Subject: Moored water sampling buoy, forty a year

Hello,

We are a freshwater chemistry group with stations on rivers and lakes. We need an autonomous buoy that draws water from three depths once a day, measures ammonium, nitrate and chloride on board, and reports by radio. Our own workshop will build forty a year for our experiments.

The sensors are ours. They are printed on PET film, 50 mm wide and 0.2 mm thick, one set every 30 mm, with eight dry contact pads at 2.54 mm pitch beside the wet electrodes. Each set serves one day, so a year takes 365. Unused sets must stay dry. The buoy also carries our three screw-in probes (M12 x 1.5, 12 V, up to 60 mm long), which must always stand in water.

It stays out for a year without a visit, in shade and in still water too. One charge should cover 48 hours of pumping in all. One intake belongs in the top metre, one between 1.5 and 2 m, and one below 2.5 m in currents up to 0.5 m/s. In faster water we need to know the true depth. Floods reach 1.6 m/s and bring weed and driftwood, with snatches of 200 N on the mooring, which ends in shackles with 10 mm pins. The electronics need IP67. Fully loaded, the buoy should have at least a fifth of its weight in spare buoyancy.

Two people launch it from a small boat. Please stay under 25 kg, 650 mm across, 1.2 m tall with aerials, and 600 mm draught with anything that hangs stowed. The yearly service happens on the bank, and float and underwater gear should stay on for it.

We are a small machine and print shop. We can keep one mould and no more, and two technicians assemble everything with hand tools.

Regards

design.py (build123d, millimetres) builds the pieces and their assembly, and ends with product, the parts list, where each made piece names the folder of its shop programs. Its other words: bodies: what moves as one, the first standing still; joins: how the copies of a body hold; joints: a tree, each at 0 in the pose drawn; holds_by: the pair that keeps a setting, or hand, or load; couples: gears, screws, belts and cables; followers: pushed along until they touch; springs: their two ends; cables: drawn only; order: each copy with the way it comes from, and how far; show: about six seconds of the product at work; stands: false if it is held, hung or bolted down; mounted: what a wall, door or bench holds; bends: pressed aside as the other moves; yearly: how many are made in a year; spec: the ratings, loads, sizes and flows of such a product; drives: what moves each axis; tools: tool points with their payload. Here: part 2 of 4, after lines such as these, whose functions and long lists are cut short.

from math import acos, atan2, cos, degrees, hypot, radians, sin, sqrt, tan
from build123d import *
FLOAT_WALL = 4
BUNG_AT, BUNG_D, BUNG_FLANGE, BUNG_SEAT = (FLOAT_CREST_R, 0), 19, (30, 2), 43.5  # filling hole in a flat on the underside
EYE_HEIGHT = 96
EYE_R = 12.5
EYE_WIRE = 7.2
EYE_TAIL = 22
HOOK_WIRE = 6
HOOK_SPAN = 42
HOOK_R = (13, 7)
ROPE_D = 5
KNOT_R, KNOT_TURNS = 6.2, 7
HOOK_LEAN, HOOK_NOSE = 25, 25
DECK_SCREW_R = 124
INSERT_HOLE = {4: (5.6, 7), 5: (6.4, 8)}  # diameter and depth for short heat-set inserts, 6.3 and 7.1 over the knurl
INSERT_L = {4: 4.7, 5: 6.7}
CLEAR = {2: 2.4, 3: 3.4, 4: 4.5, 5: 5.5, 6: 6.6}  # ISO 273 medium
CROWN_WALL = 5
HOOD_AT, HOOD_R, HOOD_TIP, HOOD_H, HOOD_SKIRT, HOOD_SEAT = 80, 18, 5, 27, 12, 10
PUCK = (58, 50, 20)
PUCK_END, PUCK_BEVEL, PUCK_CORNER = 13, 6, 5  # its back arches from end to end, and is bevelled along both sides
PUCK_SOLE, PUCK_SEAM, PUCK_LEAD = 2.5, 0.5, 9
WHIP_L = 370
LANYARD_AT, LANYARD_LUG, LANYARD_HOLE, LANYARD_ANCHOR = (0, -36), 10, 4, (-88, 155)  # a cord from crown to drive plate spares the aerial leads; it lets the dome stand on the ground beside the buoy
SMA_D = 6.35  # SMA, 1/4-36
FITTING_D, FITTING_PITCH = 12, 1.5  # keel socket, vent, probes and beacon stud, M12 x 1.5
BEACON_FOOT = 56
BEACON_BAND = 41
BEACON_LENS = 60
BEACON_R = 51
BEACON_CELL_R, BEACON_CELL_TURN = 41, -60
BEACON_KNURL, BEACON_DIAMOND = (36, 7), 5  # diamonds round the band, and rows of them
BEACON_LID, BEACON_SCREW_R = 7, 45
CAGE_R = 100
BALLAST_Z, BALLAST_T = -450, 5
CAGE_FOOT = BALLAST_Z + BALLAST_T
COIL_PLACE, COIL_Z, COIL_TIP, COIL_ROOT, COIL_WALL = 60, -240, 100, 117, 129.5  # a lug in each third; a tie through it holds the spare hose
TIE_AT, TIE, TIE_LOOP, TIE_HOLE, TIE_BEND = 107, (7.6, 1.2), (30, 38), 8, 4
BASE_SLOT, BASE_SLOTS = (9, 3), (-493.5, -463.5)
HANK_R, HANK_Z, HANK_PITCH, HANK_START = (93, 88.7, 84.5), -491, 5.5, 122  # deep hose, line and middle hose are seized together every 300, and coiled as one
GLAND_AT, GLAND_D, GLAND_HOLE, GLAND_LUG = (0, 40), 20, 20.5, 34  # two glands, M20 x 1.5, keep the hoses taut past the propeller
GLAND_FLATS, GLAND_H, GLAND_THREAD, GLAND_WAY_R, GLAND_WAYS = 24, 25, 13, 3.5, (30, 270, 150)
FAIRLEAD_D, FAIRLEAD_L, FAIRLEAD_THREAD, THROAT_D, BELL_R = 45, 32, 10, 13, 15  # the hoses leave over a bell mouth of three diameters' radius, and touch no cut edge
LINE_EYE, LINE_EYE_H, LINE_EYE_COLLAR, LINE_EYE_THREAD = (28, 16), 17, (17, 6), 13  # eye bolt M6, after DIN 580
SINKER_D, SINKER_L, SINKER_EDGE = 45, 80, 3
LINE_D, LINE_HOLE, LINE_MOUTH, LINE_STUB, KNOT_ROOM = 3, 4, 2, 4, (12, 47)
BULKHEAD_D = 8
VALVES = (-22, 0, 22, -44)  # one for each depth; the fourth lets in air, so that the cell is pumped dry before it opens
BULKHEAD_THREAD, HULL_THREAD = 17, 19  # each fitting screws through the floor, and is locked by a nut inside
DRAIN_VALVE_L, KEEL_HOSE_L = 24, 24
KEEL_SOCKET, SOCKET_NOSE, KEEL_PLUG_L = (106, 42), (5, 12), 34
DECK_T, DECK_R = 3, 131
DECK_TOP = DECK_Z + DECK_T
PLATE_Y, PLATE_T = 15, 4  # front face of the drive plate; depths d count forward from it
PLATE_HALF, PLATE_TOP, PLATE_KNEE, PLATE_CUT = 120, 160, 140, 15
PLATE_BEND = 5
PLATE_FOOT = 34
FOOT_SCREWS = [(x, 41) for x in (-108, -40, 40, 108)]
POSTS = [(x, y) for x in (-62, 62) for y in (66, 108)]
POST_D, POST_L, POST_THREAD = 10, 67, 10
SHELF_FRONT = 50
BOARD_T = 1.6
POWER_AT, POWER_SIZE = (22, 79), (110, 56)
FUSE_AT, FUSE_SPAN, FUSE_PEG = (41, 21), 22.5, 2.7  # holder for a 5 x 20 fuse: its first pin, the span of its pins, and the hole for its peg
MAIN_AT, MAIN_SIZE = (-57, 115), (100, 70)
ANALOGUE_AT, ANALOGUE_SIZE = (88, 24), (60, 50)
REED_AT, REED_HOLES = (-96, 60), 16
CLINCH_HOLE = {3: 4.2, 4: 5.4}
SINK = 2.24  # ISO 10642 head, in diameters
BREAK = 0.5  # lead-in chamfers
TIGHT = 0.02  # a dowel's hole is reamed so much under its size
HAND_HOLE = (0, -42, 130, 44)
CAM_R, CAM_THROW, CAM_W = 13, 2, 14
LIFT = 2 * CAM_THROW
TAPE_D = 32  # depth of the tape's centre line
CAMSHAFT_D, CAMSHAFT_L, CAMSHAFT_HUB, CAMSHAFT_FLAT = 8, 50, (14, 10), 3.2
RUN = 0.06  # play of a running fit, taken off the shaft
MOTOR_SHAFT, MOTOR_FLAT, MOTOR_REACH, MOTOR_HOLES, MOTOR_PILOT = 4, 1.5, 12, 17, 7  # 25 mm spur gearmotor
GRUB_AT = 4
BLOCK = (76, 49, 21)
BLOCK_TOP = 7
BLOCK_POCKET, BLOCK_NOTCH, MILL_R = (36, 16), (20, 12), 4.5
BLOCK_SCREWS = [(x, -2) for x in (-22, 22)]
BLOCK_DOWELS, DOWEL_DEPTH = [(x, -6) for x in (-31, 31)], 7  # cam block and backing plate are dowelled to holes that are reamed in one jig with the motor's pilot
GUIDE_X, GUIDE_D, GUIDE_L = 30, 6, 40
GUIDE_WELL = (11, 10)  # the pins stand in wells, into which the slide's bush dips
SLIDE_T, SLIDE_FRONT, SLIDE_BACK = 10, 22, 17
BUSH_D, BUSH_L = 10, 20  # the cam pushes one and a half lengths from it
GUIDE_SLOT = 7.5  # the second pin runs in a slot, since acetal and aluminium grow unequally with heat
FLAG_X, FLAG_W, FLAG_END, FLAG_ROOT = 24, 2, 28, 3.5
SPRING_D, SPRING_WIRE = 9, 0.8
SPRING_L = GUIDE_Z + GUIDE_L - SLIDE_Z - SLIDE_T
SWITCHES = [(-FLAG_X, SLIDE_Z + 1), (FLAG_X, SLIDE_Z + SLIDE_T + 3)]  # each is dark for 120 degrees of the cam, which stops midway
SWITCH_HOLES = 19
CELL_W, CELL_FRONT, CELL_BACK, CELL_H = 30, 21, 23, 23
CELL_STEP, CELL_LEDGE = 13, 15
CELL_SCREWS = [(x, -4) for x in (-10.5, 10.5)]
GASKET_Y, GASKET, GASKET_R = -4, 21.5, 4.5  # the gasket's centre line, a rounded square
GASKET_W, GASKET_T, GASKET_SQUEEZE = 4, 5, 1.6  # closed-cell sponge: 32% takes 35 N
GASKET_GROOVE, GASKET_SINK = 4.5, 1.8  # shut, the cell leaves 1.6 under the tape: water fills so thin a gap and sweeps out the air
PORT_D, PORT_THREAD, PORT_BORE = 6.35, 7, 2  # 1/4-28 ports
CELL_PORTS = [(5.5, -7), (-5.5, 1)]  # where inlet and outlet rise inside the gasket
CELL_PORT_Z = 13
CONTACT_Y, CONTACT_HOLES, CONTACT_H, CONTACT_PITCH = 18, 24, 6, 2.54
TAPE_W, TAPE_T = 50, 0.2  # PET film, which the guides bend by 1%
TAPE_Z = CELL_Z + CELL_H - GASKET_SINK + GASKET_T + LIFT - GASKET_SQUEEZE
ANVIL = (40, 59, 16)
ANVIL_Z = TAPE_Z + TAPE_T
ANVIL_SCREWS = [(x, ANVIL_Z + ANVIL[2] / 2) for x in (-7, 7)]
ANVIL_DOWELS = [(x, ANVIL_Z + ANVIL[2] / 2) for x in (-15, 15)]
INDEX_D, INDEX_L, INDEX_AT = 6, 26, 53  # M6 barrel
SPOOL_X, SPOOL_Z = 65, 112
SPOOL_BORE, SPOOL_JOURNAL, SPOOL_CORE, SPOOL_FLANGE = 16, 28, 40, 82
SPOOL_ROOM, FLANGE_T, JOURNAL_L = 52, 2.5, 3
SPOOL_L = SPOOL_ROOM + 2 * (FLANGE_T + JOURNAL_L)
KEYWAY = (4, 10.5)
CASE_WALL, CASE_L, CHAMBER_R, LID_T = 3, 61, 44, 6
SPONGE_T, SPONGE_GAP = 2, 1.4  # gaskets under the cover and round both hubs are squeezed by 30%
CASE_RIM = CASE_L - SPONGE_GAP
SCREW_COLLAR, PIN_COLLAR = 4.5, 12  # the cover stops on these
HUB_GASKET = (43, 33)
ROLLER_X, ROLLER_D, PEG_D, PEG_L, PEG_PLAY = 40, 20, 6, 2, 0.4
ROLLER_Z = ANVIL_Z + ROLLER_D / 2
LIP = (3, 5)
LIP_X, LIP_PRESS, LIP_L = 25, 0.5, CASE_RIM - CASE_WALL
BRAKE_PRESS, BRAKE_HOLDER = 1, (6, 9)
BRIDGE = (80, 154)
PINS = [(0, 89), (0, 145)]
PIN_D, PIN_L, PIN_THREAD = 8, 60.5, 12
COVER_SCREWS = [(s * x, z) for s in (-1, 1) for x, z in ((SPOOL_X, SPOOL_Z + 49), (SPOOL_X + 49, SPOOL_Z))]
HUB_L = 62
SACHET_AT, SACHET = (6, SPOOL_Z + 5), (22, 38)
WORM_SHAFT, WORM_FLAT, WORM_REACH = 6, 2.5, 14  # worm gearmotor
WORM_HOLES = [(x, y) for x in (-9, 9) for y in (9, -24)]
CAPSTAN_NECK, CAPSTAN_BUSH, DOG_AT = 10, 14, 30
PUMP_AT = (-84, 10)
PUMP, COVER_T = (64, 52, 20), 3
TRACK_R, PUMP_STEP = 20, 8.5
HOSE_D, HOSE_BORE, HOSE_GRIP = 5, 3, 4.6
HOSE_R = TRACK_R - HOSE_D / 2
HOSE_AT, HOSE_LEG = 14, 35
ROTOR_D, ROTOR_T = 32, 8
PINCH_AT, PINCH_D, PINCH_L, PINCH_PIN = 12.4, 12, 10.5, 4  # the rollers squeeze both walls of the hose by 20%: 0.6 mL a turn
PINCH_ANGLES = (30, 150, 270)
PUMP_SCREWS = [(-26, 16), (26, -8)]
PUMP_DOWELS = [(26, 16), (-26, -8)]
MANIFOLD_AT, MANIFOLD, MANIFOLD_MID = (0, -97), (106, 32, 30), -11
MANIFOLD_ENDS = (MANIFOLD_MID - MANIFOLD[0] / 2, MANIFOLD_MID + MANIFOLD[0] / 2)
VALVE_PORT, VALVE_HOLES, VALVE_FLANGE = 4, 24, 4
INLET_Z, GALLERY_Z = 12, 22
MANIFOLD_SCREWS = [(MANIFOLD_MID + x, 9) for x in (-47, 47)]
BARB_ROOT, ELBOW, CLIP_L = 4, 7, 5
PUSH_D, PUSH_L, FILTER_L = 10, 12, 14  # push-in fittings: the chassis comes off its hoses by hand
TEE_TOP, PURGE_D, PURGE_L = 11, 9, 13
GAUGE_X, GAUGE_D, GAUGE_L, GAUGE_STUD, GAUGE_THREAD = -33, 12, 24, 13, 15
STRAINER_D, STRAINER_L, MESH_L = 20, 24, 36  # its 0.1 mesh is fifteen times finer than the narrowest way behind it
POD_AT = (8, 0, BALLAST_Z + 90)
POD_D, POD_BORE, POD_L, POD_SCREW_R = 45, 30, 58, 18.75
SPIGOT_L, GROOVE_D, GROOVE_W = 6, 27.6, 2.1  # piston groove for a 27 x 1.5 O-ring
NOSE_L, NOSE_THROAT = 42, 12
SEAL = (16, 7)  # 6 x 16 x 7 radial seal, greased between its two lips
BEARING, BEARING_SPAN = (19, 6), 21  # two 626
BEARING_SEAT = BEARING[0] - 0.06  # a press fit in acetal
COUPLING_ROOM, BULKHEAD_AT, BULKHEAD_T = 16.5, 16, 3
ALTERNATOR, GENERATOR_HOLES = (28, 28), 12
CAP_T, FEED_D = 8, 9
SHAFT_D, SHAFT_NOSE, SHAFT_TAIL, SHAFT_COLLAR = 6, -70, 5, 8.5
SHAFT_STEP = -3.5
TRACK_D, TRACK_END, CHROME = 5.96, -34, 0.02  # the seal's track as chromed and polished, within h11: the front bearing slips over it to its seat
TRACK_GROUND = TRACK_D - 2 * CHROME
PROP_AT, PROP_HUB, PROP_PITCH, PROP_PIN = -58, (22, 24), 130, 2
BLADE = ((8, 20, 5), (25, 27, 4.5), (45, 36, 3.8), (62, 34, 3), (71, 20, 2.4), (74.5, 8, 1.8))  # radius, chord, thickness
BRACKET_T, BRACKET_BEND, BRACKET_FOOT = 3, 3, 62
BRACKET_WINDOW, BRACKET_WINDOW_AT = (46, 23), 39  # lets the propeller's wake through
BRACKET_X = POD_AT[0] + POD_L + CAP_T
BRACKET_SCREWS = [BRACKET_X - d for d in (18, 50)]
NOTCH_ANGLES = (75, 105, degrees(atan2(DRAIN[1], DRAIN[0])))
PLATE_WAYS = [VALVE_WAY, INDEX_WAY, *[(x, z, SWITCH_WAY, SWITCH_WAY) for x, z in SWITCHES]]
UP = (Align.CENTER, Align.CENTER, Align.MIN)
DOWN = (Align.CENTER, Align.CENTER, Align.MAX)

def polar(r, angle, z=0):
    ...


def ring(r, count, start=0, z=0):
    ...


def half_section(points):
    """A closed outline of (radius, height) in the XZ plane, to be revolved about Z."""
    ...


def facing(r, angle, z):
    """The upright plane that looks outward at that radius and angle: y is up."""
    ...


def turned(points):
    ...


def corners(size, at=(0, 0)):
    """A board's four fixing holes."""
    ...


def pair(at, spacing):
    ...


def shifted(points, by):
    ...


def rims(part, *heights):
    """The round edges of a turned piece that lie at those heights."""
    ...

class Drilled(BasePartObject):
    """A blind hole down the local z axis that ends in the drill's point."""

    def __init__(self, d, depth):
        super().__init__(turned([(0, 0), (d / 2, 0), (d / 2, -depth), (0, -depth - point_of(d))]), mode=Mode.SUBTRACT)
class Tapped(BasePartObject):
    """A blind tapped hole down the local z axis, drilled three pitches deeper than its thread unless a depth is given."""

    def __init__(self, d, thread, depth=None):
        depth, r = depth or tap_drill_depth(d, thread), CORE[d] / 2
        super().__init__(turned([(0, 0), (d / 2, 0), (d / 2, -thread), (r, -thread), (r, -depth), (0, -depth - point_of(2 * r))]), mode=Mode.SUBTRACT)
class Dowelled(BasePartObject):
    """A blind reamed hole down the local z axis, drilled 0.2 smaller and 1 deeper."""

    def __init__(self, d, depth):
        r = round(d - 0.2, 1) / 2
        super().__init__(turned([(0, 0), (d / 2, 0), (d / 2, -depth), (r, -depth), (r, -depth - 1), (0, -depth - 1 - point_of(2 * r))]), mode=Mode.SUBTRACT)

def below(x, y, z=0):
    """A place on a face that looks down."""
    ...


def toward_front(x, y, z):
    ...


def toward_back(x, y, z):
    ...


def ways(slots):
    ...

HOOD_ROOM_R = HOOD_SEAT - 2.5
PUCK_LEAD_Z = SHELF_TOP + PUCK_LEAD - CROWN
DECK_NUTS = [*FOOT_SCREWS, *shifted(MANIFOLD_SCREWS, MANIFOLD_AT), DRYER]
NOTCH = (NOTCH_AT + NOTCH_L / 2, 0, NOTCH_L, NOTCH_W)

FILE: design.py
def make_deck():
    with BuildPart() as part:
        with BuildSketch():
            Circle(DECK_R)
            add([ways([HAND_HOLE]), *[Rot(0, 0, a) * ways([NOTCH]) for a in NOTCH_ANGLES]], mode=Mode.SUBTRACT)
            with Locations(*ring(DECK_SCREW_R, 4), *POSTS):
                Circle(CLEAR[4] / 2, mode=Mode.SUBTRACT)
            with Locations(*DECK_NUTS):
                Circle(CLINCH_HOLE[4] / 2, mode=Mode.SUBTRACT)
        extrude(amount=DECK_T)
    return part.part


def make_board_deck():
    with BuildPart() as part:
        with BuildSketch() as outline:
            Circle(DECK_R)
            with Locations((0, SHELF_FRONT)):
                Rectangle(2 * DECK_R, POSTS[1][1] + 9 - SHELF_FRONT, align=(Align.CENTER, Align.MIN), mode=Mode.INTERSECT)
            fillet(outline.vertices(), 5)
            for places, d in ((POSTS, CLEAR[4]), (corners(POWER_SIZE, POWER_AT), CLINCH_HOLE[3]), (pair(REED_AT, REED_HOLES), 3)):
                with Locations(*places):
                    Circle(d / 2, mode=Mode.SUBTRACT)
        extrude(amount=DECK_T)
    return part.part


def make_post():
    with BuildPart() as part:
        Cylinder(POST_D / 2, POST_L, align=UP)
        chamfer(rims(part, 0, POST_L), BREAK)
        with Locations(Pos(0, 0, POST_L), below(0, 0)):
            Tapped(4, POST_THREAD)
    return part.part


# The drive plate's holes, as (places, diameter); x and y are the product's x and z.
PLATE_CUT_HOLES = [([LANYARD_ANCHOR], LANYARD_HOLE), ([*BLOCK_SCREWS, *ANVIL_SCREWS], CLEAR[4]), (shifted(PUMP_SCREWS, PUMP_AT), CLINCH_HOLE[4]),
                   ([*corners(MAIN_SIZE, MAIN_AT), *corners(ANALOGUE_SIZE, ANALOGUE_AT)], CLINCH_HOLE[3])]
PLATE_MOTOR_SCREWS = [*pair((0, 0), MOTOR_HOLES), *pair(PUMP_AT, MOTOR_HOLES), *shifted(WORM_HOLES, (SPOOL_X, SPOOL_Z))]
PLATE_TAPPED = [p for at in SWITCHES for p in pair(at, SWITCH_HOLES)]
PLATE_DOWELS = [*shifted(PUMP_DOWELS, PUMP_AT), *BLOCK_DOWELS, *ANVIL_DOWELS]
PLATE_REAMED = [(PLATE_DOWELS, 3 - TIGHT), ([(0, 0), PUMP_AT], MOTOR_PILOT), ([(SPOOL_X, SPOOL_Z)], CAPSTAN_BUSH)]
PLATE_STUDS = [((-SPOOL_X, SPOOL_Z), 5), *[(at, 4) for at in PINS]]


def plate_face(bottom):
    """The drive plate's upright face, down to that height, with what the laser cuts in it."""
    half = [(PLATE_HALF, bottom), (PLATE_HALF, PLATE_KNEE), (PLATE_HALF - PLATE_CUT, PLATE_TOP)]
    with BuildSketch() as face:
        Polygon(*half, *[(-x, y) for x, y in half[::-1]], align=None)
        fillet([v for v in face.vertices() if v.Y > 0], 8)
        add(ways(PLATE_WAYS), mode=Mode.SUBTRACT)
        for places, d in PLATE_CUT_HOLES:
            with Locations(*places):
                Circle(d / 2, mode=Mode.SUBTRACT)
    return face.sketch


def bend_and_foot(t, r, length):
    """Side view of a square bend and the foot beyond it: the heel is at the origin, the foot runs along +x."""
    with BuildSketch() as section:
        with BuildLine():
            Polyline((r + t, 0), (length, 0), (length, t), (r + t, t))
            RadiusArc((r + t, t), (t, r + t), r)
            Line((t, r + t), (0, r + t))
            RadiusArc((0, r + t), (r + t, 0), -(r + t))
        make_face()
    return section.sketch


def make_drive_plate():
    with BuildPart() as part:
        extrude(plate_face(DECK_TOP + PLATE_BEND + PLATE_T), amount=-PLATE_T)
        extrude(Plane((0, DECK_TOP, 0), x_dir=(0, 0, -1), z_dir=(1, 0, 0)) * bend_and_foot(PLATE_T, PLATE_BEND, PLATE_FOOT), amount=PLATE_HALF, both=True)
        with Locations(*[toward_front(x, DECK_TOP, PLATE_Y - y) for x, y in FOOT_SCREWS]):
            Hole(CLEAR[4] / 2, PLATE_T)
        with Locations(*PLATE_MOTOR_SCREWS):
            CounterSinkHole(CLEAR[3] / 2, SINK * 3 / 2, PLATE_T, 90)
        for at, d in PLATE_STUDS:
            with Locations(below(*at, -PLATE_T)):
                CounterSinkHole(CLEAR[d] / 2, SINK * d / 2, PLATE_T, 90)
        with Locations(*PLATE_TAPPED):
            Hole(3 / 2, PLATE_T)
        for places, d in PLATE_REAMED:
            with Locations(*places):
                Hole(d / 2, PLATE_T)
    return part.part


def bare_board(size):
    with BuildPart() as part:
        with BuildSketch():
            Rectangle(*size)
            with Locations(*corners(size)):
                Circle(1.6, mode=Mode.SUBTRACT)  # for M3
        extrude(amount=BOARD_T)
    return part.part


def make_power_board():
    with BuildPart() as part:
        add(bare_board(POWER_SIZE))
        with Locations((FUSE_AT[0] - FUSE_SPAN / 2, FUSE_AT[1])):
            Hole(FUSE_PEG / 2)
    return part.part


def make_main_board():
    return bare_board(MAIN_SIZE)


def make_analogue_board():
    return bare_board(ANALOGUE_SIZE)


# ---------------------------------------------------------------- measuring head


def make_cam_block():
    """Carries the camshaft and both guide pins. The origin is on the camshaft, at the drive plate."""
    with BuildPart() as part:
        with BuildSketch(Plane.XY.offset(BLOCK_TOP)):
            Rectangle(*BLOCK[:2], align=(Align.CENTER, Align.MAX))
            with Locations((0, -TAPE_D)):
                RectangleRounded(*BLOCK_POCKET, MILL_R, mode=Mode.SUBTRACT)
            RectangleRounded(BLOCK_NOTCH[0], 2 * BLOCK_NOTCH[1], MILL_R, mode=Mode.SUBTRACT)
        extrude(amount=-BLOCK[2])
        with Locations(toward_back(0, 0, 0)):
            Hole(CAMSHAFT_D / 2)
        with Locations(*[toward_back(x, 0, z) for x, z in BLOCK_SCREWS]):
            Tapped(4, 12)
        with Locations(*[toward_back(x, 0, z) for x, z in BLOCK_DOWELS]):
            Dowelled(3 + TIGHT, DOWEL_DEPTH)
        with Locations(*[(x, -TAPE_D, BLOCK_TOP) for x in (-GUIDE_X, GUIDE_X)]):  # tapped through
            CounterBoreHole(5 / 2, GUIDE_WELL[0] / 2, GUIDE_WELL[1])
    return part.part


def make_camshaft():
    r, hub_r, hub_l = (CAMSHAFT_D - RUN) / 2, CAMSHAFT_HUB[0] / 2, CAMSHAFT_HUB[1]
    with BuildPart() as part:
        revolve(half_section([(0, 0), (hub_r, 0), (hub_r, hub_l), (r, hub_l), (r, CAMSHAFT_L), (0, CAMSHAFT_L)]), Axis.Z)
        chamfer(rims(part, 0, CAMSHAFT_L), BREAK)
        with Locations(below(0, 0)):
            Drilled(MOTOR_SHAFT, hub_l - 1)
        with Locations(Pos(0, 0, GRUB_AT) * Rot(-90, 0, 0)):
            Cylinder(3 / 2, hub_r, align=UP, mode=Mode.SUBTRACT)
        with Locations((0, -CAMSHAFT_FLAT, TAPE_D - BREAK)):
            Box(CAMSHAFT_D, 2, 10, align=(Align.CENTER, Align.MAX, Align.CENTER), mode=Mode.SUBTRACT)
    return part.part


def make_cam():
    with BuildPart() as part:
        with Locations((0, -CAM_THROW)):
            Cylinder(CAM_R, CAM_W)
        chamfer(rims(part, -CAM_W / 2, CAM_W / 2), BREAK)
        Hole(CAMSHAFT_D / 2)
        with Locations(Rot(90, 0, 0)):
            Cylinder(4 / 2, CAM_R + LIFT, align=UP, mode=Mode.SUBTRACT)
    return part.part


def slide_outline():
    with BuildSketch() as outline:
        with Locations((0, -SLIDE_FRONT)):
            Rectangle(BLOCK[0], SLIDE_FRONT + SLIDE_BACK, align=(Align.CENTER, Align.MIN))
        fillet(outline.vertices(), 4)
        with GridLocations(2 * FLAG_X, 0, 2, 1):  # flags for the end switches
            Rectangle(FLAG_W, FLAG_END, align=(Align.CENTER, Align.MIN))
        fillet([v for v in outline.vertices() if abs(v.Y - SLIDE_BACK) < 0.01 and abs(abs(v.X) - FLAG_X) < FLAG_W], FLAG_ROOT)
    return outline.sketch


def make_head_slide():
    with BuildPart() as part:
        extrude(slide_outline(), amount=SLIDE_T)
        with Locations((-GUIDE_X, 0)):
            Hole(BUSH_D / 2)
        extrude(ways([(GUIDE_X, 0, GUIDE_SLOT, GUIDE_D)]), amount=SLIDE_T, mode=Mode.SUBTRACT)
        with Locations(*[below(x, y) for x, y in CELL_SCREWS]):
            CounterSinkHole(CLEAR[3] / 2, SINK * 3 / 2, counter_sink_angle=90)
    return part.part


def make_head_spring():
    with BuildPart() as part:
        Cylinder(SPRING_D / 2, SPRING_L, align=UP)
        Hole(SPRING_D / 2 - SPRING_WIRE)
    return part.part


def gasket_band(width):
    """A band of that width along the gasket's centre line."""
    with BuildSketch() as band:
        RectangleRounded(GASKET + width, GASKET + width, GASKET_R + width / 2)
        RectangleRounded(GASKET - width, GASKET - width, GASKET_R - width / 2, mode=Mode.SUBTRACT)
    return band.sketch


def make_flow_cell():
    with BuildPart() as part:
        with Locations((0, -CELL_FRONT)):
            Box(CELL_W, CELL_FRONT + CELL_BACK, CELL_H, align=(Align.CENTER, Align.MIN, Align.MIN))
        with Locations((0, CELL_STEP, CELL_LEDGE)):  # ledge for the contact block
            Box(CELL_W, CELL_BACK, CELL_H, align=(Align.CENTER, Align.MIN, Align.MIN), mode=Mode.SUBTRACT)
        extrude(Pos(0, GASKET_Y, CELL_H) * gasket_band(GASKET_GROOVE), amount=-GASKET_SINK, mode=Mode.SUBTRACT)
        for x, y in CELL_PORTS:
            with Locations((x, y, CELL_H)):
                Drilled(PORT_BORE, CELL_H - CELL_PORT_Z + 1)
            with Locations(toward_front(x, -CELL_FRONT, CELL_PORT_Z)):
                Tapped(PORT_D, PORT_THREAD)
                Drilled(PORT_BORE, CELL_FRONT + y + 1)
        with Locations(*[(x, y, CELL_LEDGE) for x, y in pair((0, CONTACT_Y), CONTACT_HOLES)]):
            Tapped(2, 7)
        with Locations(*[below(x, y) for x, y in CELL_SCREWS]):
            Tapped(3, 7)
    return part.part


def make_cell_gasket():
    """Closed-cell EPDM sponge, self-adhesive underneath."""
    with BuildPart() as part:
        extrude(gasket_band(GASKET_W), amount=GASKET_T)
    return part.part


def make_backing_plate():
    """The anvil against which the cell presses the tape. The origin is on its underside, at the drive plate."""
    with BuildPart() as part:
        Box(*ANVIL, align=(Align.CENTER, Align.MAX, Align.MIN))
        chamfer(part.edges().group_by(Axis.Z)[0], 1)
        with Locations((0, -INDEX_AT)):
            Hole(INDEX_D / 2)
        with Locations(*[toward_back(x, 0, z - ANVIL_Z) for x, z in ANVIL_SCREWS]):
            Tapped(4, 12)
        with Locations(*[toward_back(x, 0, z - ANVIL_Z) for x, z in ANVIL_DOWELS]):
            Dowelled(3 + TIGHT, DOWEL_DEPTH)
    return part.part


# ---------------------------------------------------------------- cassette and tape drive


def tangent_angle(big, small):
    """Direction from the take-up spool to its guide, and the angle between it and the normal to the outer tangent of circles about the two."""
    dx, dy = ROLLER_X - SPOOL_X, ROLLER_Z - SPOOL_Z
    return degrees(atan2(dy, dx)), degrees(acos((big - small) / hypot(dx, dy)))


def chambers(grow=0):
    """Both chambers: each wraps its spool and its guide."""
    big, small = CHAMBER_R + grow, ROLLER_D / 2 + 2.5 + grow
    along, spread = tangent_angle(big, small)
    spool, guide = Vector(SPOOL_X, SPOOL_Z), Vector(ROLLER_X, ROLLER_Z)
    with BuildSketch() as sketch:
        with BuildLine():
            ends = [[centre + Vector(polar(r, along + side * spread)) for side in (1, -1)] for centre, r in ((spool, big), (guide, small))]
            ThreePointArc(ends[0][0], spool - Vector(polar(big, along)), ends[0][1])
            ThreePointArc(ends[1][0], guide + Vector(polar(small, along)), ends[1][1])
            for a, b in zip(*ends):
                Line(a, b)
        make_face()
        mirror(about=Plane.YZ)
    return sketch.sketch


def cassette_outline():
    with BuildSketch() as outline:
        add(chambers(CASE_WALL))
        with Locations((0, BRIDGE[0])):
            Rectangle(SPOOL_X + 10, BRIDGE[1] - BRIDGE[0], align=(Align.CENTER, Align.MIN))
        with Locations(*[(side * (LIP_X + 3), TAPE_Z + 4) for side in (-1, 1)]):  # noses that hold the lips
            RectangleRounded(14, 21, 1)
        with Locations(*COVER_SCREWS):
            Circle(4.5)
        fillet([v for v in outline.vertices() if any(abs(hypot(v.X - x, v.Y - y) - 4.5) < 0.01 for x, y in COVER_SCREWS) and abs(hypot(abs(v.X) - SPOOL_X, v.Y - SPOOL_Z) - CHAMBER_R - CASE_WALL) < 0.01], 3)
    return outline.sketch


BRAKE_X = SPOOL_FLANGE / 2 - SPOOL_X
SPOOLS, GUIDES = pair((0, SPOOL_Z), 2 * SPOOL_X), pair((0, ROLLER_Z), 2 * ROLLER_X)


def lip_places():
    """Where the sponge strips stand, as (x, y, angle): the brake on the supply spool's flanges, and a lip on each face of the tape in each chamber's slot."""
    faces = (ANVIL_Z - LIP_PRESS + LIP[1] / 2, TAPE_Z + LIP_PRESS - LIP[1] / 2)
    return [(BRAKE_X - BRAKE_PRESS + LIP[1] / 2, SPOOL_Z, 90), *[(side * LIP_X, z, 0) for z in faces for side in (-1, 1)]]

def cassette_rooms():
    with BuildSketch() as rooms:
        add(chambers())
        with Locations((BRAKE_X + 1, SPOOL_Z)):
            Rectangle(*BRAKE_HOLDER, align=(Align.MIN, Align.CENTER), mode=Mode.SUBTRACT)
        with Locations(SACHET_AT):  # dryer pocket
            RectangleRounded(*SACHET, 3)
    return rooms.sketch


def make_cassette_case():
    with BuildPart() as part:
        extrude(cassette_outline(), amount=CASE_RIM)
        for places, d in ((COVER_SCREWS, SCREW_COLLAR), (PINS, PIN_COLLAR)):
            with Locations(*places):
                Cylinder(d / 2, CASE_L, align=UP)
        with BuildSketch(Plane.XY.offset(CASE_WALL)):
            add(cassette_rooms())
            with Locations((SACHET_AT[0] - SACHET[0], SACHET_AT[1] + 10)):  # the dryer breathes into the fresh chamber
                Rectangle(2 * SACHET[0], 2)
            with Locations(*[(side * LIP_X, TAPE_Z + TAPE_T / 2) for side in (-1, 1)]):
                Rectangle(20, 1.2)
            for x, y, angle in lip_places():
                with Locations((x, y)):
                    Rectangle(*LIP, rotation=angle)
        extrude(amount=CASE_L, mode=Mode.SUBTRACT)
        with BuildSketch():  # grooves for the hub gaskets
            with Locations(*SPOOLS):
                Circle(HUB_GASKET[0] / 2 + BREAK)
                Circle(HUB_GASKET[1] / 2 - BREAK, mode=Mode.SUBTRACT)
        extrude(amount=SPONGE_GAP, mode=Mode.SUBTRACT)
        with Locations(*SPOOLS):
            Hole(SPOOL_JOURNAL / 2 + 0.5)
        with Locations(*[(x, y, CASE_WALL) for x, y in GUIDES]):
            Hole((PEG_D + PEG_PLAY) / 2, PEG_L)
        with Locations(*PINS):
            Hole(PIN_D / 2 + 0.2)
        with Locations(*[(x, y, CASE_L) for x, y in COVER_SCREWS]):
            Hole(1.15, 10)
    return part.part


def make_cassette_cover():
    """Journals and pegs run in blind pockets, so that the chambers stay closed."""
    with BuildPart() as part:
        with BuildSketch():
            add(cassette_outline())
            for places, d in ((PINS, CLEAR[4]), (COVER_SCREWS, CLEAR[3])):
                with Locations(*places):
                    Circle(d / 2, mode=Mode.SUBTRACT)
        extrude(amount=LID_T)
        for places, d in ((SPOOLS, SPOOL_JOURNAL + 1), (GUIDES, PEG_D + PEG_PLAY)):
            with Locations(*places):
                Cylinder(d / 2, JOURNAL_L, align=UP, mode=Mode.SUBTRACT)
    return part.part


def make_cover_gasket():
    """Closed-cell EPDM sponge."""
    with BuildPart() as part:
        with BuildSketch():
            add(cassette_outline())
            add(cassette_rooms(), mode=Mode.SUBTRACT)
            for places, d in ((COVER_SCREWS, SCREW_COLLAR), (PINS, PIN_COLLAR)):
                with Locations(*places):
                    Circle(d / 2 + 0.1, mode=Mode.SUBTRACT)
        extrude(amount=SPONGE_T)
    return part.part


def make_hub_gasket():
    """Closed-cell EPDM sponge, self-adhesive. It seals the cassette to the drive plate round a hub."""
    with BuildPart() as part:
        Cylinder(HUB_GASKET[0] / 2, SPONGE_T, align=UP)
        Hole(HUB_GASKET[1] / 2)
    return part.part


def make_spool():
    half = [(SPOOL_BORE / 2, SPOOL_L / 2), (SPOOL_JOURNAL / 2, SPOOL_L / 2), (SPOOL_JOURNAL / 2, SPOOL_L / 2 - JOURNAL_L), (SPOOL_FLANGE / 2, SPOOL_L / 2 - JOURNAL_L), (SPOOL_FLANGE / 2, SPOOL_ROOM / 2), (SPOOL_CORE / 2, SPOOL_ROOM / 2)]
    with BuildPart() as part:
        revolve(half_section([*half, *[(r, -z) for r, z in half[::-1]]]), Axis.Z)
        chamfer(rims(part, -SPOOL_L / 2, SPOOL_L / 2), BREAK)
        Box(KEYWAY[1], KEYWAY[0], SPOOL_L, align=(Align.MIN, Align.CENTER, Align.CENTER), mode=Mode.SUBTRACT)
    return part.part


GUIDE_BODY = CASE_L - CASE_WALL - 0.4
GUIDE_END = GUIDE_BODY / 2 + PEG_L


def make_tape_guide():
    with BuildPart() as part:
        Cylinder(ROLLER_D / 2, GUIDE_BODY)
        Cylinder(PEG_D / 2, 2 * GUIDE_END)
        chamfer(rims(part, -GUIDE_END, GUIDE_END), BREAK)
    return part.part


def make_lip():
    """Soft closed-cell sponge: a pair of them drags on the tape with about 3 N."""
    with BuildPart() as part:
        Box(LIP[1], LIP_L, LIP[0])
    return part.part


def make_supply_hub():
    with BuildPart() as part:
        Cylinder((SPOOL_BORE - 2 * RUN) / 2, HUB_L, align=UP)
        chamfer(rims(part, HUB_L), 2 * BREAK)
        chamfer(rims(part, 0), BREAK)
        with Locations(below(0, 0)):
            Tapped(5, 14)
    return part.part


def make_capstan():
    r, neck = (SPOOL_BORE - 2 * RUN) / 2, (CAPSTAN_NECK - 3 * RUN) / 2  # the bush closes a little as it is pressed in, and in frost
    with BuildPart() as part:
        revolve(half_section([(0, -PLATE_T), (neck, -PLATE_T), (neck, 0), (r, 0), (r, HUB_L), (0, HUB_L)]), Axis.Z)
        chamfer(rims(part, HUB_L), 2 * BREAK)
        chamfer(rims(part, -PLATE_T), BREAK)
        with Locations(below(0, 0, -PLATE_T)):
            Drilled(WORM_SHAFT, WORM_REACH + 2)
        with Locations(Pos(0, 0, GRUB_AT + 1) * Rot(-90, 0, 0)):
            Cylinder(4 / 2, r, align=UP, mode=Mode.SUBTRACT)
        with Locations(Pos(0, 0, DOG_AT) * Rot(0, 90, 0)):
            Hole((3 - TIGHT) / 2)
    return part.part


def make_capstan_bush():
    with BuildPart() as part:
        Cylinder((CAPSTAN_BUSH + RUN) / 2, PLATE_T, align=UP)
        chamfer(rims(part, 0), 0.3)
        Hole(CAPSTAN_NECK / 2)
    return part.part


def make_cassette_pin():
    with BuildPart() as part:
        Cylinder(PIN_D / 2, PIN_L, align=UP)
        chamfer(rims(part, 0, PIN_L), BREAK)
        with Locations(Pos(0, 0, PIN_L), below(0, 0)):
            Tapped(4, PIN_THREAD)
    return part.part


# ---------------------------------------------------------------- pump, manifold and strainer


def make_pump_housing():
    with BuildPart() as part:
        with BuildSketch():
            RectangleRounded(*PUMP[:2], 5)
        extrude(amount=PUMP[2])
        with Locations((0, 0, PUMP[2])):
            CounterBoreHole(ROTOR_D / 2 + 0.5, TRACK_R, PUMP[2] - PUMP_STEP)
        with Locations(*[toward_back(x, PUMP[1] / 2, HOSE_AT) for x in (-HOSE_R, HOSE_R)]):  # the hose is threaded through these, and gripped
            Hole(HOSE_GRIP / 2, PUMP[1] / 2)
        with Locations(*PUMP_SCREWS):
            Hole(CLEAR[4] / 2)
        with Locations(*PUMP_DOWELS):
            Hole(3.1 / 2)
    return part.part


def make_pump_cover():
    with BuildPart() as part:
        with BuildSketch():
            RectangleRounded(*PUMP[:2], 5)
            with Locations(*PUMP_SCREWS):
                Circle(CLEAR[4] / 2, mode=Mode.SUBTRACT)
        extrude(amount=COVER_T)
    return part.part


def make_pump_rotor():
    with BuildPart() as part:
        Cylinder(ROTOR_D / 2, ROTOR_T, align=UP)
        chamfer(rims(part, 0, ROTOR_T), BREAK)
        Hole(MOTOR_SHAFT / 2)
        with Locations(*[polar(PINCH_AT, a) for a in PINCH_ANGLES]):
            Hole((PINCH_PIN - TIGHT) / 2)
        with Locations(Pos(0, 0, GRUB_AT) * Rot(-90, 0, 0)):
            Cylinder(3 / 2, ROTOR_D / 2, align=UP, mode=Mode.SUBTRACT)
    return part.part


def make_pump_roller():
    with BuildPart() as part:
        Cylinder(PINCH_D / 2, PINCH_L, align=UP)
        chamfer(rims(part, 0, PINCH_L), BREAK)
        Hole((PINCH_PIN + 0.1) / 2)
    return part.part


GALLERY_L = MANIFOLD[0] / 2 + 2  # it is drilled from both ends, and one is plugged
GALLERY_ENDS = [Pos(x, -VALVE_PORT, GALLERY_Z) * Rot(0, turn, 0) for x, turn in zip(MANIFOLD_ENDS, (-90, 90))]
INLET_L = MANIFOLD[1] / 2 - VALVE_PORT + 1
GAUGE_PORT, GAUGE_WAY = toward_back(GAUGE_X, MANIFOLD[1] / 2, GALLERY_Z), MANIFOLD[1] / 2 + VALVE_PORT


def make_manifold():
    """The inlets look inboard, where fingers reach their hoses from above."""
    _, width, height = MANIFOLD
    with BuildPart() as part:
        with Locations((MANIFOLD_MID, 0)):
            Box(*MANIFOLD, align=UP)
        with Locations(*GALLERY_ENDS):
            Tapped(PORT_D, PORT_THREAD, GALLERY_L)
        with Locations(GAUGE_PORT):
            Tapped(PORT_D, GAUGE_THREAD, GAUGE_WAY)
        for x in VALVES:
            with Locations(toward_back(x, width / 2, INLET_Z)):
                Tapped(PORT_D, PORT_THREAD, INLET_L)
            with Locations((x, VALVE_PORT, height)):
                Drilled(PORT_BORE, height - INLET_Z)
            with Locations((x, -VALVE_PORT, height)):
                Drilled(PORT_BORE, height - GALLERY_Z)
            with Locations(*[(x, side * VALVE_HOLES / 2, height) for side in (-1, 1)]):
                Tapped(3, 9)
        with Locations(*MANIFOLD_SCREWS):
            Hole(CLEAR[4] / 2)
    return part.part


def make_strainer():
    """The weight at an intake's end: the hose's barb screws into its top, the mesh into its foot."""
    with BuildPart() as part:
        Cylinder(STRAINER_D / 2, STRAINER_L, align=UP)
        chamfer(rims(part, 0, STRAINER_L), 2)
        with Locations(Pos(0, 0, STRAINER_L), below(0, 0)):
            Tapped(PORT_D, PORT_THREAD, STRAINER_L / 2 + 1)
    return part.part


# ---------------------------------------------------------------- generator; z runs downstream from the joint between nose and body

POD_SCREWS = ring(POD_SCREW_R, 4, 45)
BEARINGS_AT = (-SPIGOT_L - BEARING[1] - BEARING_SPAN, -SPIGOT_L - BEARING[1])  # against the ends of the shaft's collar, between the nose's shoulder and the body's spigot
SPIGOT_R = (POD_BORE - RUN) / 2


def spigot(root, way):
    """Outline of a spigot with its O-ring groove, from its root outward."""
    land = (SPIGOT_L - GROOVE_W) / 2
    steps = [(SPIGOT_R, 0), (SPIGOT_R, land), (GROOVE_D / 2, land), (GROOVE_D / 2, land + GROOVE_W), (SPIGOT_R, land + GROOVE_W), (SPIGOT_R, SPIGOT_L - BREAK), (SPIGOT_R - BREAK, SPIGOT_L)]
    return [(r, root + way * z) for r, z in steps]


def make_pod_nose():
    seal_end = SEAL[1] - NOSE_L
    with BuildPart() as part:
        revolve(half_section([(SEAL[0] / 2, -NOSE_L), (POD_D / 2, -NOSE_L), (POD_D / 2, 0), (POD_BORE / 2, 0), (POD_BORE / 2, -SPIGOT_L), (BEARING_SEAT / 2, -SPIGOT_L), (BEARING_SEAT / 2, BEARINGS_AT[0]),
                              (NOSE_THROAT / 2, BEARINGS_AT[0]), (NOSE_THROAT / 2, seal_end), (SEAL[0] / 2, seal_end)]), Axis.Z)
        chamfer(rims(part, -NOSE_L, 0), BREAK)
        with Locations(*POD_SCREWS):
            Hole(CLEAR[3] / 2)
    return part.part


def make_pod_body():
    wall_end = BULKHEAD_AT + BULKHEAD_T
    with BuildPart() as part:
        revolve(half_section([(POD_D / 2, POD_L), (POD_D / 2, 0), *spigot(0, -1), (COUPLING_ROOM / 2, -SPIGOT_L), (COUPLING_ROOM / 2, BULKHEAD_AT), (MOTOR_PILOT / 2, BULKHEAD_AT), (MOTOR_PILOT / 2, wall_end),
                              (POD_BORE / 2, wall_end), (POD_BORE / 2, POD_L)]), Axis.Z)
        chamfer(rims(part, POD_L), BREAK)
        with Locations(*[Pos(x, y, POD_L) for x, y, _ in POD_SCREWS], *[below(x, y) for x, y, _ in POD_SCREWS]):
            Tapped(3, 10)
        with Locations(*[(x, y, BULKHEAD_AT) for x, y in pair((0, 0), GENERATOR_HOLES)]):
            Hole(CLEAR[2] / 2, BULKHEAD_T)
    return part.part


def make_pod_cap():
    with BuildPart() as part:
        revolve(half_section([(POD_D / 2, CAP_T), (POD_D / 2, 0), *spigot(0, -1), (FEED_D / 2, -SPIGOT_L), (FEED_D / 2, CAP_T)]), Axis.Z)
        chamfer(rims(part, CAP_T), BREAK)
        with Locations(*POD_SCREWS):
            Hole(CLEAR[3] / 2)
    return part.part


def make_propeller_shaft():
    r, track_r, collar_r, collar = SHAFT_D / 2, TRACK_GROUND / 2, SHAFT_COLLAR / 2, BEARINGS_AT[0] + BEARING[1]
    with BuildPart() as part:
        revolve(half_section([(0, SHAFT_NOSE), (track_r, SHAFT_NOSE), (track_r, TRACK_END), (r, TRACK_END), (r, collar), (collar_r, collar), (collar_r, BEARINGS_AT[1]), (r, BEARINGS_AT[1]),
                              (r, SHAFT_STEP), (MOTOR_SHAFT / 2, SHAFT_STEP), (MOTOR_SHAFT / 2, SHAFT_TAIL), (0, SHAFT_TAIL)]), Axis.Z)
        chamfer(rims(part, SHAFT_NOSE, SHAFT_TAIL), BREAK)
        with Locations((0, MOTOR_FLAT, SHAFT_STEP + BREAK)):
            Box(SHAFT_D, 2, 10, align=(Align.CENTER, Align.MIN, Align.MIN), mode=Mode.SUBTRACT)
        with Locations(Pos(0, 0, PROP_AT) * Rot(0, 90, 0)):
            Hole(PROP_PIN / 2)
    return part.part


def make_propeller():
    with BuildPart() as part:
        Cylinder(PROP_HUB[0] / 2, PROP_HUB[1])
        fillet(rims(part, -PROP_HUB[1] / 2), 2)
        with BuildPart(mode=Mode.PRIVATE) as blade:
            for r, chord, thickness in BLADE:
                with BuildSketch(Plane.YZ.offset(r)):
                    Ellipse(chord / 2, thickness / 2, rotation=degrees(atan2(PROP_PITCH, radians(360) * r)))
            loft()
        with Locations(*[Rot(0, 0, a) for a in (90, 210, 330)]):
            add(blade.part)
        Hole((SHAFT_D + 0.1) / 2)
        with Locations(Rot(0, 90, 0)):
            Hole(PROP_PIN / 2 + 0.2)
    return part.part


POD_HEIGHT = POD_AT[2] - CAGE_FOOT


def bracket_face(bottom):
    """The pod bracket's upright, down to that height over the ballast."""
    with BuildSketch() as face:
        with Locations((0, bottom)):
            Rectangle(POD_D, POD_HEIGHT - bottom, align=(Align.CENTER, Align.MIN))
        with Locations((0, POD_HEIGHT)):
            Circle(POD_D / 2 + 2)
            Circle(FEED_D / 2 - 1, mode=Mode.SUBTRACT)
            with Locations(*POD_SCREWS):
                Circle(CLEAR[3] / 2, mode=Mode.SUBTRACT)
        with Locations((0, BRACKET_WINDOW_AT)):
            SlotOverall(*BRACKET_WINDOW, rotation=90, mode=Mode.SUBTRACT)
    return face.sketch


def make_pod_bracket():
    """The origin is at the heel; the foot runs upstream, along -x."""
    with BuildPart() as part:
        extrude(Plane.YZ * bracket_face(BRACKET_BEND + BRACKET_T), amount=-BRACKET_T)
        extrude(Plane((0, 0, 0), x_dir=(-1, 0, 0), z_dir=(0, 1, 0)) * bend_and_foot(BRACKET_T, BRACKET_BEND, BRACKET_FOOT), amount=POD_D / 2, both=True)
        with Locations(*[(r - BRACKET_X - BRACKET_T, 0) for r in BRACKET_SCREWS]):
            Hole(CLEAR[5] / 2)
    return part.part


# ---------------------------------------------------------------- bought parts

CAP_HEAD = {2: (3.8, 1.5), 3: (5.5, 2.5), 4: (7, 3), 5: (8.5, 4)}  # ISO 4762: head and key


def hexagon(flats, z0, z1, mode=Mode.ADD):
    with BuildSketch(Plane.XY.offset(z0)) as sketch:
        RegularPolygon(flats / 2, 6, major_radius=False)
    extrude(sketch.sketch, amount=z1 - z0, mode=mode)


def rod(d, z0, z1, mode=Mode.ADD):
    with Locations((0, 0, z0)):
        Cylinder(d / 2, z1 - z0, align=UP, mode=mode)


def tube(d, bore, z0, z1):
    return turned([(bore / 2, z0), (d / 2, z0), (d / 2, z1), (bore / 2, z1)])


def cap_screw(d, length):
    head, key = CAP_HEAD[d]
    with BuildPart() as part:
        rod(d, -length, 0)
        rod(head, 0, d)
        hexagon(key, 0.45 * d, d, Mode.SUBTRACT)
    return part.part


def sunk_screw(d, length):
    with BuildPart() as part:
        revolve(half_section([(0, 0), (SINK * d / 2, 0), (d / 2, -(SINK - 1) * d / 2), (d / 2, -length), (0, -length)]), Axis.Z)
        hexagon(0.62 * d, -0.44 * d, 0, Mode.SUBTRACT)
    return part.part


def set_screw(d, length):
    with BuildPart() as part:
        revolve(half_section([(0, 0), (d / 2, 0), (d / 2, 0.12 * d - length), (0.38 * d, -length), (0, -length)]), Axis.Z)
        hexagon(d / 2, -2, 0, Mode.SUBTRACT)
    return part.part


def dowel(d, length):
    return turned([(0, 0), (0.4 * d, 0), (d / 2, 0.1 * d), (d / 2, length - 0.1 * d), (0.4 * d, length), (0, length)])


def nut(d, flats, height):
    with BuildPart() as part:
        hexagon(flats, 0, height)
        revolve(half_section([(d / 2, 0), (flats / 2, 0), (0.58 * flats, 0.06 * flats), (0.58 * flats, height - 0.06 * flats), (flats / 2, height), (d / 2, height)]), Axis.Z, mode=Mode.INTERSECT)
    return part.part


def lock_nut(d, flats, height, crown, top):
    with BuildPart() as part:
        add(nut(d, flats, height))
        add(tube(crown, d, height, top))
    return part.part


def o_ring(bore, cord):
    with BuildPart() as part:
        Torus((bore + cord) / 2, cord / 2)
    return part.part


def insert(d):
    """A heat-set insert as set, its knurl melted into the hole's wall."""
    return tube(INSERT_HOLE[d][0], d, -INSERT_L[d], 0)


def make_thumb_screw():
    """DIN 464."""
    return turned([(0, -16), (2, -16), (2, 0), (4, 0), (4, 6), (8, 6), (8, 9.5), (0, 9.5)])


def make_float_plug():
    return turned([(0, -FLOAT_WALL), (BUNG_D / 2, -FLOAT_WALL), (BUNG_D / 2, 0), (BUNG_FLANGE[0] / 2, 0), (BUNG_FLANGE[0] / 2, BUNG_FLANGE[1]), (0, BUNG_FLANGE[1])])


def make_eye_bolt():
    with BuildPart() as part:
        rod(8, -EYE_TAIL, EYE_HEIGHT - EYE_R - 1)
        with Locations(toward_front(0, 0, EYE_HEIGHT)):
            Torus(EYE_R, EYE_WIRE / 2)
    return part.part


def hook_wire(gate):
    """A pear-shaped snap hook in the XY plane, or its gate; the origin is the middle of the wire at the wide end."""
    big, small = HOOK_R
    lean = 90 - degrees(acos((big - small) / HOOK_SPAN))
    wide = lambda a: Vector(0, big) + Vector(polar(big, a))
    narrow = lambda a: Vector(0, big + HOOK_SPAN) + Vector(polar(small, a))
    with BuildPart() as part:
        with BuildLine() as path:
            if gate:
                ThreePointArc(wide(-HOOK_NOSE), wide(-5), wide(lean))
                Line(wide(lean), narrow(lean))
            else:
                ThreePointArc(wide(-HOOK_NOSE), wide(270), wide(180 - lean))
                Line(wide(180 - lean), narrow(180 - lean))
                ThreePointArc(narrow(180 - lean), narrow(90), narrow(lean))
        with BuildSketch(Plane(path.wire() @ 0, z_dir=path.wire() % 0)):
            Circle(HOOK_WIRE / 2)
        sweep(path=path.wire())
    return part.part


KNOT_L = KNOT_R + 4 * KNOT_TURNS + 4


def make_knot():
    """A rope's end: a bight round the wire at the origin, and turns up its own standing part."""
    with BuildPart() as part:
        with Locations(Rot(0, 90, 0)):
            Torus(KNOT_R, ROPE_D / 2)
        rod(ROPE_D + 1, KNOT_R, KNOT_L)
        with Locations(*[(0, 0, KNOT_R + 5 + 4 * k) for k in range(KNOT_TURNS)]):
            Torus(3.6, ROPE_D / 2)
    return part.part


def make_sinker_line():
    """The line's lower end, with its stopper knot in the sinker."""
    foot = KNOT_ROOM[1] - 2 * LINE_D
    with BuildPart() as part:
        rod(LINE_D, foot, SINKER_L + LINE_STUB)
        with Locations(*[(0, 0, KNOT_ROOM[1] - LINE_D / 2 - k * 0.8 * LINE_D) for k in (0, 1)]):
            Torus(0.9 * LINE_D, LINE_D / 2)
    return part.part


LINE_EYE_R, LINE_EYE_WIRE = sum(LINE_EYE) / 4, (LINE_EYE[0] - LINE_EYE[1]) / 2
HITCH_R, HITCH_L = (LINE_EYE_WIRE + LINE_D) / 2, 16


def make_line_knot():
    """The line's upper end: a bight round the eye's wire at the origin, and three hitches."""
    with BuildPart() as part:
        with Locations(Rot(0, 90, 0)):
            Torus(HITCH_R, LINE_D / 2)
        rod(LINE_D + 0.5, HITCH_R, HITCH_L)
        with Locations(*[(0, 0, HITCH_L - 0.8 * LINE_D * k) for k in (1, 2, 3)]):
            Torus(0.7 * LINE_D, LINE_D / 2)
    return part.part


def make_line_eye():
    with BuildPart() as part:
        rod(6, -LINE_EYE_THREAD, 0)
        rod(LINE_EYE_COLLAR[0], 0, LINE_EYE_COLLAR[1])
        with Locations(toward_front(0, 0, LINE_EYE_H)):
            Torus(LINE_EYE_R, LINE_EYE_WIRE / 2)
    return part.part


def cable_tie(loop):
    """A tie in the XZ plane, drawn round that outline."""
    with BuildPart() as part:
        with BuildSketch(Plane.XZ):
            offset(loop, TIE[1], mode=Mode.ADD)
            add(loop, mode=Mode.SUBTRACT)
        extrude(amount=TIE[0] / 2, both=True)
    return part.part


def make_coil_tie():
    with BuildSketch() as loop:
        with Locations((TIE_AT, COIL_Z - HOSE_D)):
            RectangleRounded(*TIE_LOOP, TIE_BEND, align=(Align.MAX, Align.MIN))
    return cable_tie(loop.sketch)


def make_hank_tie():
    with BuildSketch() as loop:
        with Locations((CAGE_R, sum(BASE_SLOTS) / 2)):
            RectangleRounded(CAGE_R - HANK_R[-1] + HOSE_D / 2 + BREAK, BASE_SLOTS[1] - BASE_SLOTS[0] - 1, 1, align=(Align.MAX, Align.CENTER))
    return cable_tie(loop.sketch)


STRAINER_STACK = [(STRAINER_D / 2, -STRAINER_D / 2), (0, -STRAINER_D * (0.5 + cos(radians(30)))), (-STRAINER_D / 2, -STRAINER_D / 2)]  # shallow, middle and deep: x and z under the ballast


def ballast_tie(d, centres):
    """A tie that holds round bars of that diameter up against the ballast, through two slots in it."""
    with BuildSketch() as loop:
        if len(centres) > 1:
            Polygon(*centres, align=None)
            offset(amount=d / 2)
        else:
            with Locations(*centres):
                Circle(d / 2)
        with Locations((0, BALLAST_T)):
            Rectangle(d + 2 * max(x for x, _ in centres), BALLAST_T + d / 2, align=(Align.CENTER, Align.MAX))
    return cable_tie(loop.sketch)


def make_whip():
    """Sheathed dipole on an SMA plug: knuckle, sleeve with two grooves, tapered tip with its cap."""
    collars = [(r, z + dz) for z in (163, 173) for r, dz in ((9.5, -1), (8.8, 0), (9.5, 1))]
    cap = [(3.2, WHIP_L - 13), (4, WHIP_L - 12), (4, WHIP_L - 2), (2, WHIP_L), (0, WHIP_L)]
    return turned([(0, 9), (SMA_D / 2, 9), (SMA_D / 2, 0), (8.5, 0), (8.5, 72), (9.5, 73), *collars, (9.5, 190), (9, 191), (9, 250), *cap])


def make_aerial_socket():
    with BuildPart() as part:
        rod(SMA_D, 0, 14)
        hexagon(11, -3, 0)
        rod(4.5, -10, -3)
    return part.part


def make_puck():
    half, width, height = PUCK[0] / 2, *PUCK[1:]
    with BuildPart() as part:
        with BuildSketch(Plane.XZ):
            with BuildLine():
                Polyline((-half, PUCK_END), (-half, 0), (half, 0), (half, PUCK_END))
                ThreePointArc((half, PUCK_END), (0, height), (-half, PUCK_END))
            make_face()
        extrude(amount=width / 2, both=True)
        chamfer(part.edges().filter_by(GeomType.CIRCLE), PUCK_BEVEL)
        with BuildSketch() as plan:
            RectangleRounded(*PUCK[:2], PUCK_CORNER)
        extrude(amount=height + 1, mode=Mode.INTERSECT)
        with BuildSketch(Plane.XY.offset(PUCK_SOLE)):  # seam between cover and sole
            add(plan.sketch)
            offset(plan.sketch, -PUCK_SEAM, mode=Mode.SUBTRACT)
        extrude(amount=PUCK_SEAM, mode=Mode.SUBTRACT)
    return part.part


def make_hood_potting():
    """Resin, poured round the puck's lead with the hood upside down."""
    with BuildPart() as part:
        rod(2 * HOOD_ROOM_R, -CROWN_WALL, HOOD_SKIRT)
        with BuildLine() as path:
            FilletPolyline((HOOD_R, 0, PUCK_LEAD_Z), (0, 0, PUCK_LEAD_Z), (0, 0, -HOOD_R), radius=HOOD_ROOM_R + 0.5)
        with BuildSketch(Plane(path.wire() @ 0, z_dir=path.wire() % 0)):
            Circle(1.3)
        sweep(path=path.wire(), mode=Mode.SUBTRACT)
    return part.part


def make_beacon_foot():
    return turned([(0, -14), (FITTING_D / 2, -14), (FITTING_D / 2, 0), (29, 0), (29, 3), (22, 7), (19, 14), (19, BEACON_FOOT - 14), (30, BEACON_FOOT - 10), (54, BEACON_FOOT - 10), (55, BEACON_FOOT - 9),
                   (55, BEACON_FOOT - 6), (53.5, BEACON_FOOT - 5), (55, BEACON_FOOT - 4), (55, BEACON_FOOT), (0, BEACON_FOOT)])


def make_beacon_band():
    (columns, rows), r = BEACON_KNURL, BEACON_R + 2
    with BuildSketch() as diamond:
        Rectangle(BEACON_DIAMOND, BEACON_DIAMOND, rotation=45)
    with BuildPart() as part:
        rod(2 * r, 0, BEACON_BAND)
        extrude([facing(r - 0.6, (k + row % 2 / 2) * 360 / columns, BEACON_BAND * (row + 1.5) / (rows + 2)) * diamond.face() for k in range(columns) for row in range(rows)], amount=1, mode=Mode.SUBTRACT)
    return part.part


BEACON_SCREWS = ring(BEACON_SCREW_R, 3, 0, BEACON_LENS)


def make_beacon_lens():
    lid = BEACON_LENS - BEACON_LID
    with BuildPart() as part:
        revolve(half_section([(BEACON_R - 3, 0), (BEACON_R, 0), (BEACON_R, lid), (BEACON_R - 1, lid), (BEACON_R - 1, BEACON_LENS), (BEACON_CELL_R, BEACON_LENS), (BEACON_CELL_R, BEACON_LENS - 2), (0, BEACON_LENS - 2),
                              (0, BEACON_LENS - 6), (BEACON_R - 3, BEACON_LENS - 6)]), Axis.Z)
        fillet([e for e in rims(part, BEACON_LENS) if e.radius > BEACON_SCREW_R], 2)
        with Locations(*BEACON_SCREWS):
            Hole(2 / 2, 5)
    return part.part


def make_beacon_board():
    return turned([(0, 0), (BEACON_R - 3.5, 0), (BEACON_R - 3.5, 5), (0, 5)])


def make_beacon_lamp():
    return turned([(0, 0), (42, 0), (42, 8), (33, 20), (33, 26), (43, 38), (43, BEACON_LENS - 11), (0, BEACON_LENS - 11)])


def make_beacon_cell():
    with BuildPart() as part:
        rod(2 * BEACON_CELL_R, 0, 2)
        with BuildSketch(Plane.XY.offset(2)):  # gaps between its strips, and the bus bar
            with GridLocations(14, 0, 5, 1):
                Rectangle(1, 2 * BEACON_CELL_R)
            Rectangle(2 * BEACON_CELL_R, 1)
        extrude(amount=-0.4, mode=Mode.SUBTRACT)
    return part.part


def make_vent():
    with BuildPart() as part:
        rod(FITTING_D, -12, 0)
        hexagon(17, 0, 3)
        rod(16, 3, 8)
    return part.part


def make_hose_gland():
    """Its seal has a hole for each of the three hoses."""
    with BuildPart() as part:
        rod(GLAND_D, -GLAND_THREAD, GLAND_H - 5)
        hexagon(GLAND_FLATS, 0, 4)
        hexagon(GLAND_FLATS, 8, GLAND_H - 5)
        with Locations((0, 0, GLAND_H)):
            Cone(GLAND_FLATS / 2 - BREAK, GLAND_D / 2 - 1, 5, align=DOWN)
        rod(THROAT_D, -GLAND_THREAD, 12, Mode.SUBTRACT)
        with Locations(*[polar(GLAND_WAY_R, a) for a in GLAND_WAYS]):
            Hole(HOSE_D / 2)
    return part.part


def make_probe(length):
    """Screw-in probe with a bonded seal; its sensing end points up the z axis."""
    with BuildPart() as part:
        rod(FITTING_D, -HULL_THREAD, 0)
        hexagon(17, 0, 6)
        rod(13, 6, length - 8)
        rod(8, length - 8, length)
        rod(7, -HULL_THREAD - 6, -HULL_THREAD)
    return part.part


def make_keel_socket():
    """Bulkhead half of an underwater connector; its nose points up the z axis."""
    with BuildPart() as part:
        rod(FITTING_D, -HULL_THREAD, sum(SOCKET_NOSE))
        hexagon(16, 0, SOCKET_NOSE[0])
        rod(7, -HULL_THREAD - 6, -HULL_THREAD)
    return part.part


def make_keel_plug():
    """Locking sleeve and moulded boot."""
    return turned([(0, SOCKET_NOSE[1] + 1), (FITTING_D / 2, SOCKET_NOSE[1] + 1), (FITTING_D / 2, 0), (8, 0), (8, 18), (5, 18), (3, KEEL_PLUG_L), (0, KEEL_PLUG_L)])


def barb_outline(root, length=10):
    return [(HOSE_BORE / 2, root), (HOSE_BORE / 2, root + length - 4), (HOSE_BORE / 2 + 0.3, root + length - 4), (HOSE_BORE / 2 - 0.1, root + length), (0, root + length), (0, root)]


def make_barb():
    with BuildPart() as part:
        rod(PORT_D, -5.5, 0)
        hexagon(8, 0, BARB_ROOT)
        revolve(half_section(barb_outline(BARB_ROOT)), Axis.Z)
        Hole(PORT_BORE / 2)
    return part.part


def push_in():
    """The socket, collet and release ring of a push-in fitting; the hose's end lies at the origin."""
    r, hose_r = PUSH_D / 2, HOSE_D / 2
    return turned([(PORT_BORE / 2, -1), (r - 1.5, -1), (r, 0.5), (r, PUSH_L - 3), (r - 1.5, PUSH_L - 3), (r - 1.5, PUSH_L - 1), (r - 0.5, PUSH_L - 1), (r - 0.5, PUSH_L), (hose_r - 0.1, PUSH_L), (hose_r - 0.1, PUSH_L - 6),
                   (hose_r, PUSH_L - 6), (hose_r, 0), (PORT_BORE / 2, 0)])


def make_fitting():
    with BuildPart() as part:
        rod(PORT_D, -5.5, 0)
        hexagon(8, 0, BARB_ROOT)
        add(Pos(0, 0, BARB_ROOT) * push_in())
        Hole(PORT_BORE / 2)
    return part.part


def make_air_filter():
    with BuildPart() as part:
        rod(PORT_D, -5.5, 0)
        hexagon(8, 0, BARB_ROOT)
        rod(PUSH_D, BARB_ROOT, FILTER_L)
        Hole(PORT_BORE / 2)
    return part.part


def make_gallery_plug():
    with BuildPart() as part:
        rod(PORT_D, -5.5, 0)
        hexagon(8, 0, BARB_ROOT)
    return part.part


def make_strainer_mesh():
    """A thimble of woven wire on a hollow stud; the weave isn't drawn"""
    r = STRAINER_D / 2
    with BuildPart() as part:
        revolve(half_section([(1.5, -5.5), (PORT_D / 2, -5.5), (PORT_D / 2, 0), (r, 0), (r, MESH_L), (0, MESH_L), (0, MESH_L - 0.5), (r - 0.5, MESH_L - 0.5), (r - 0.5, 3), (1.5, 3)]), Axis.Z)
    return part.part


def make_drain_valve():
    """Its duckbill opens outward only, and isn't drawn"""
    with BuildPart() as part:
        rod(BULKHEAD_D, -BULKHEAD_THREAD, 0)
        hexagon(14, 0, BARB_ROOT)
        rod(FITTING_D, BARB_ROOT, DRAIN_VALVE_L)
        revolve(half_section([(r, -z) for r, z in barb_outline(BULKHEAD_THREAD)]), Axis.Z)
        Hole(PORT_BORE / 2)
    return part.part


def make_bulkhead():
    with BuildPart() as part:
        rod(BULKHEAD_D, -BULKHEAD_THREAD, 0)
        hexagon(14, 0, 4)
        revolve(half_section(barb_outline(4)), Axis.Z)
        revolve(half_section([(r, -z) for r, z in barb_outline(BULKHEAD_THREAD)]), Axis.Z)
        Hole(PORT_BORE / 2)
    return part.part

def make_elbow():
    with BuildPart() as part:
        Box(ELBOW, ELBOW, ELBOW)
        add([Pos(0, 0, ELBOW / 2) * push_in(), Rot(90, 0, 0) * turned(barb_outline(ELBOW / 2))])
        with Locations(Rot(0, 0, 0), Rot(90, 0, 0)):
            with Locations((0, 0, -1)):
                Cylinder(PORT_BORE / 2, ELBOW + PUSH_L, align=UP, mode=Mode.SUBTRACT)
    return part.part


def make_pump_tee():
    """An elbow with a tapped port in line with its barb."""
    with BuildPart() as part:
        add([make_elbow(), Rot(-90, 0, 0) * tube(PURGE_D, PORT_BORE, ELBOW / 2 - BREAK, TEE_TOP)])
        with Locations(toward_back(0, TEE_TOP, 0)):
            CounterBoreHole(PORT_BORE / 2, PORT_D / 2, PORT_THREAD, TEE_TOP)
    return part.part


def make_purge_valve():
    """Its disc opens inward only, and is drawn shut"""
    with BuildPart() as part:
        rod(PORT_D, -5.5, 0)
        hexagon(8, 0, BARB_ROOT)
        rod(PURGE_D, BARB_ROOT, PURGE_L)
        rod(PORT_BORE, -5.5, BARB_ROOT, Mode.SUBTRACT)
        rod(HOSE_D, PURGE_L - 2, PURGE_L, Mode.SUBTRACT)
    return part.part


def make_pressure_sensor():
    with BuildPart() as part:
        rod(PORT_D, -GAUGE_STUD, 0)
        hexagon(8, 0, BARB_ROOT)
        rod(GAUGE_D, BARB_ROOT, GAUGE_L)
        rod(PORT_BORE, -GAUGE_STUD, BARB_ROOT, Mode.SUBTRACT)
    return part.part
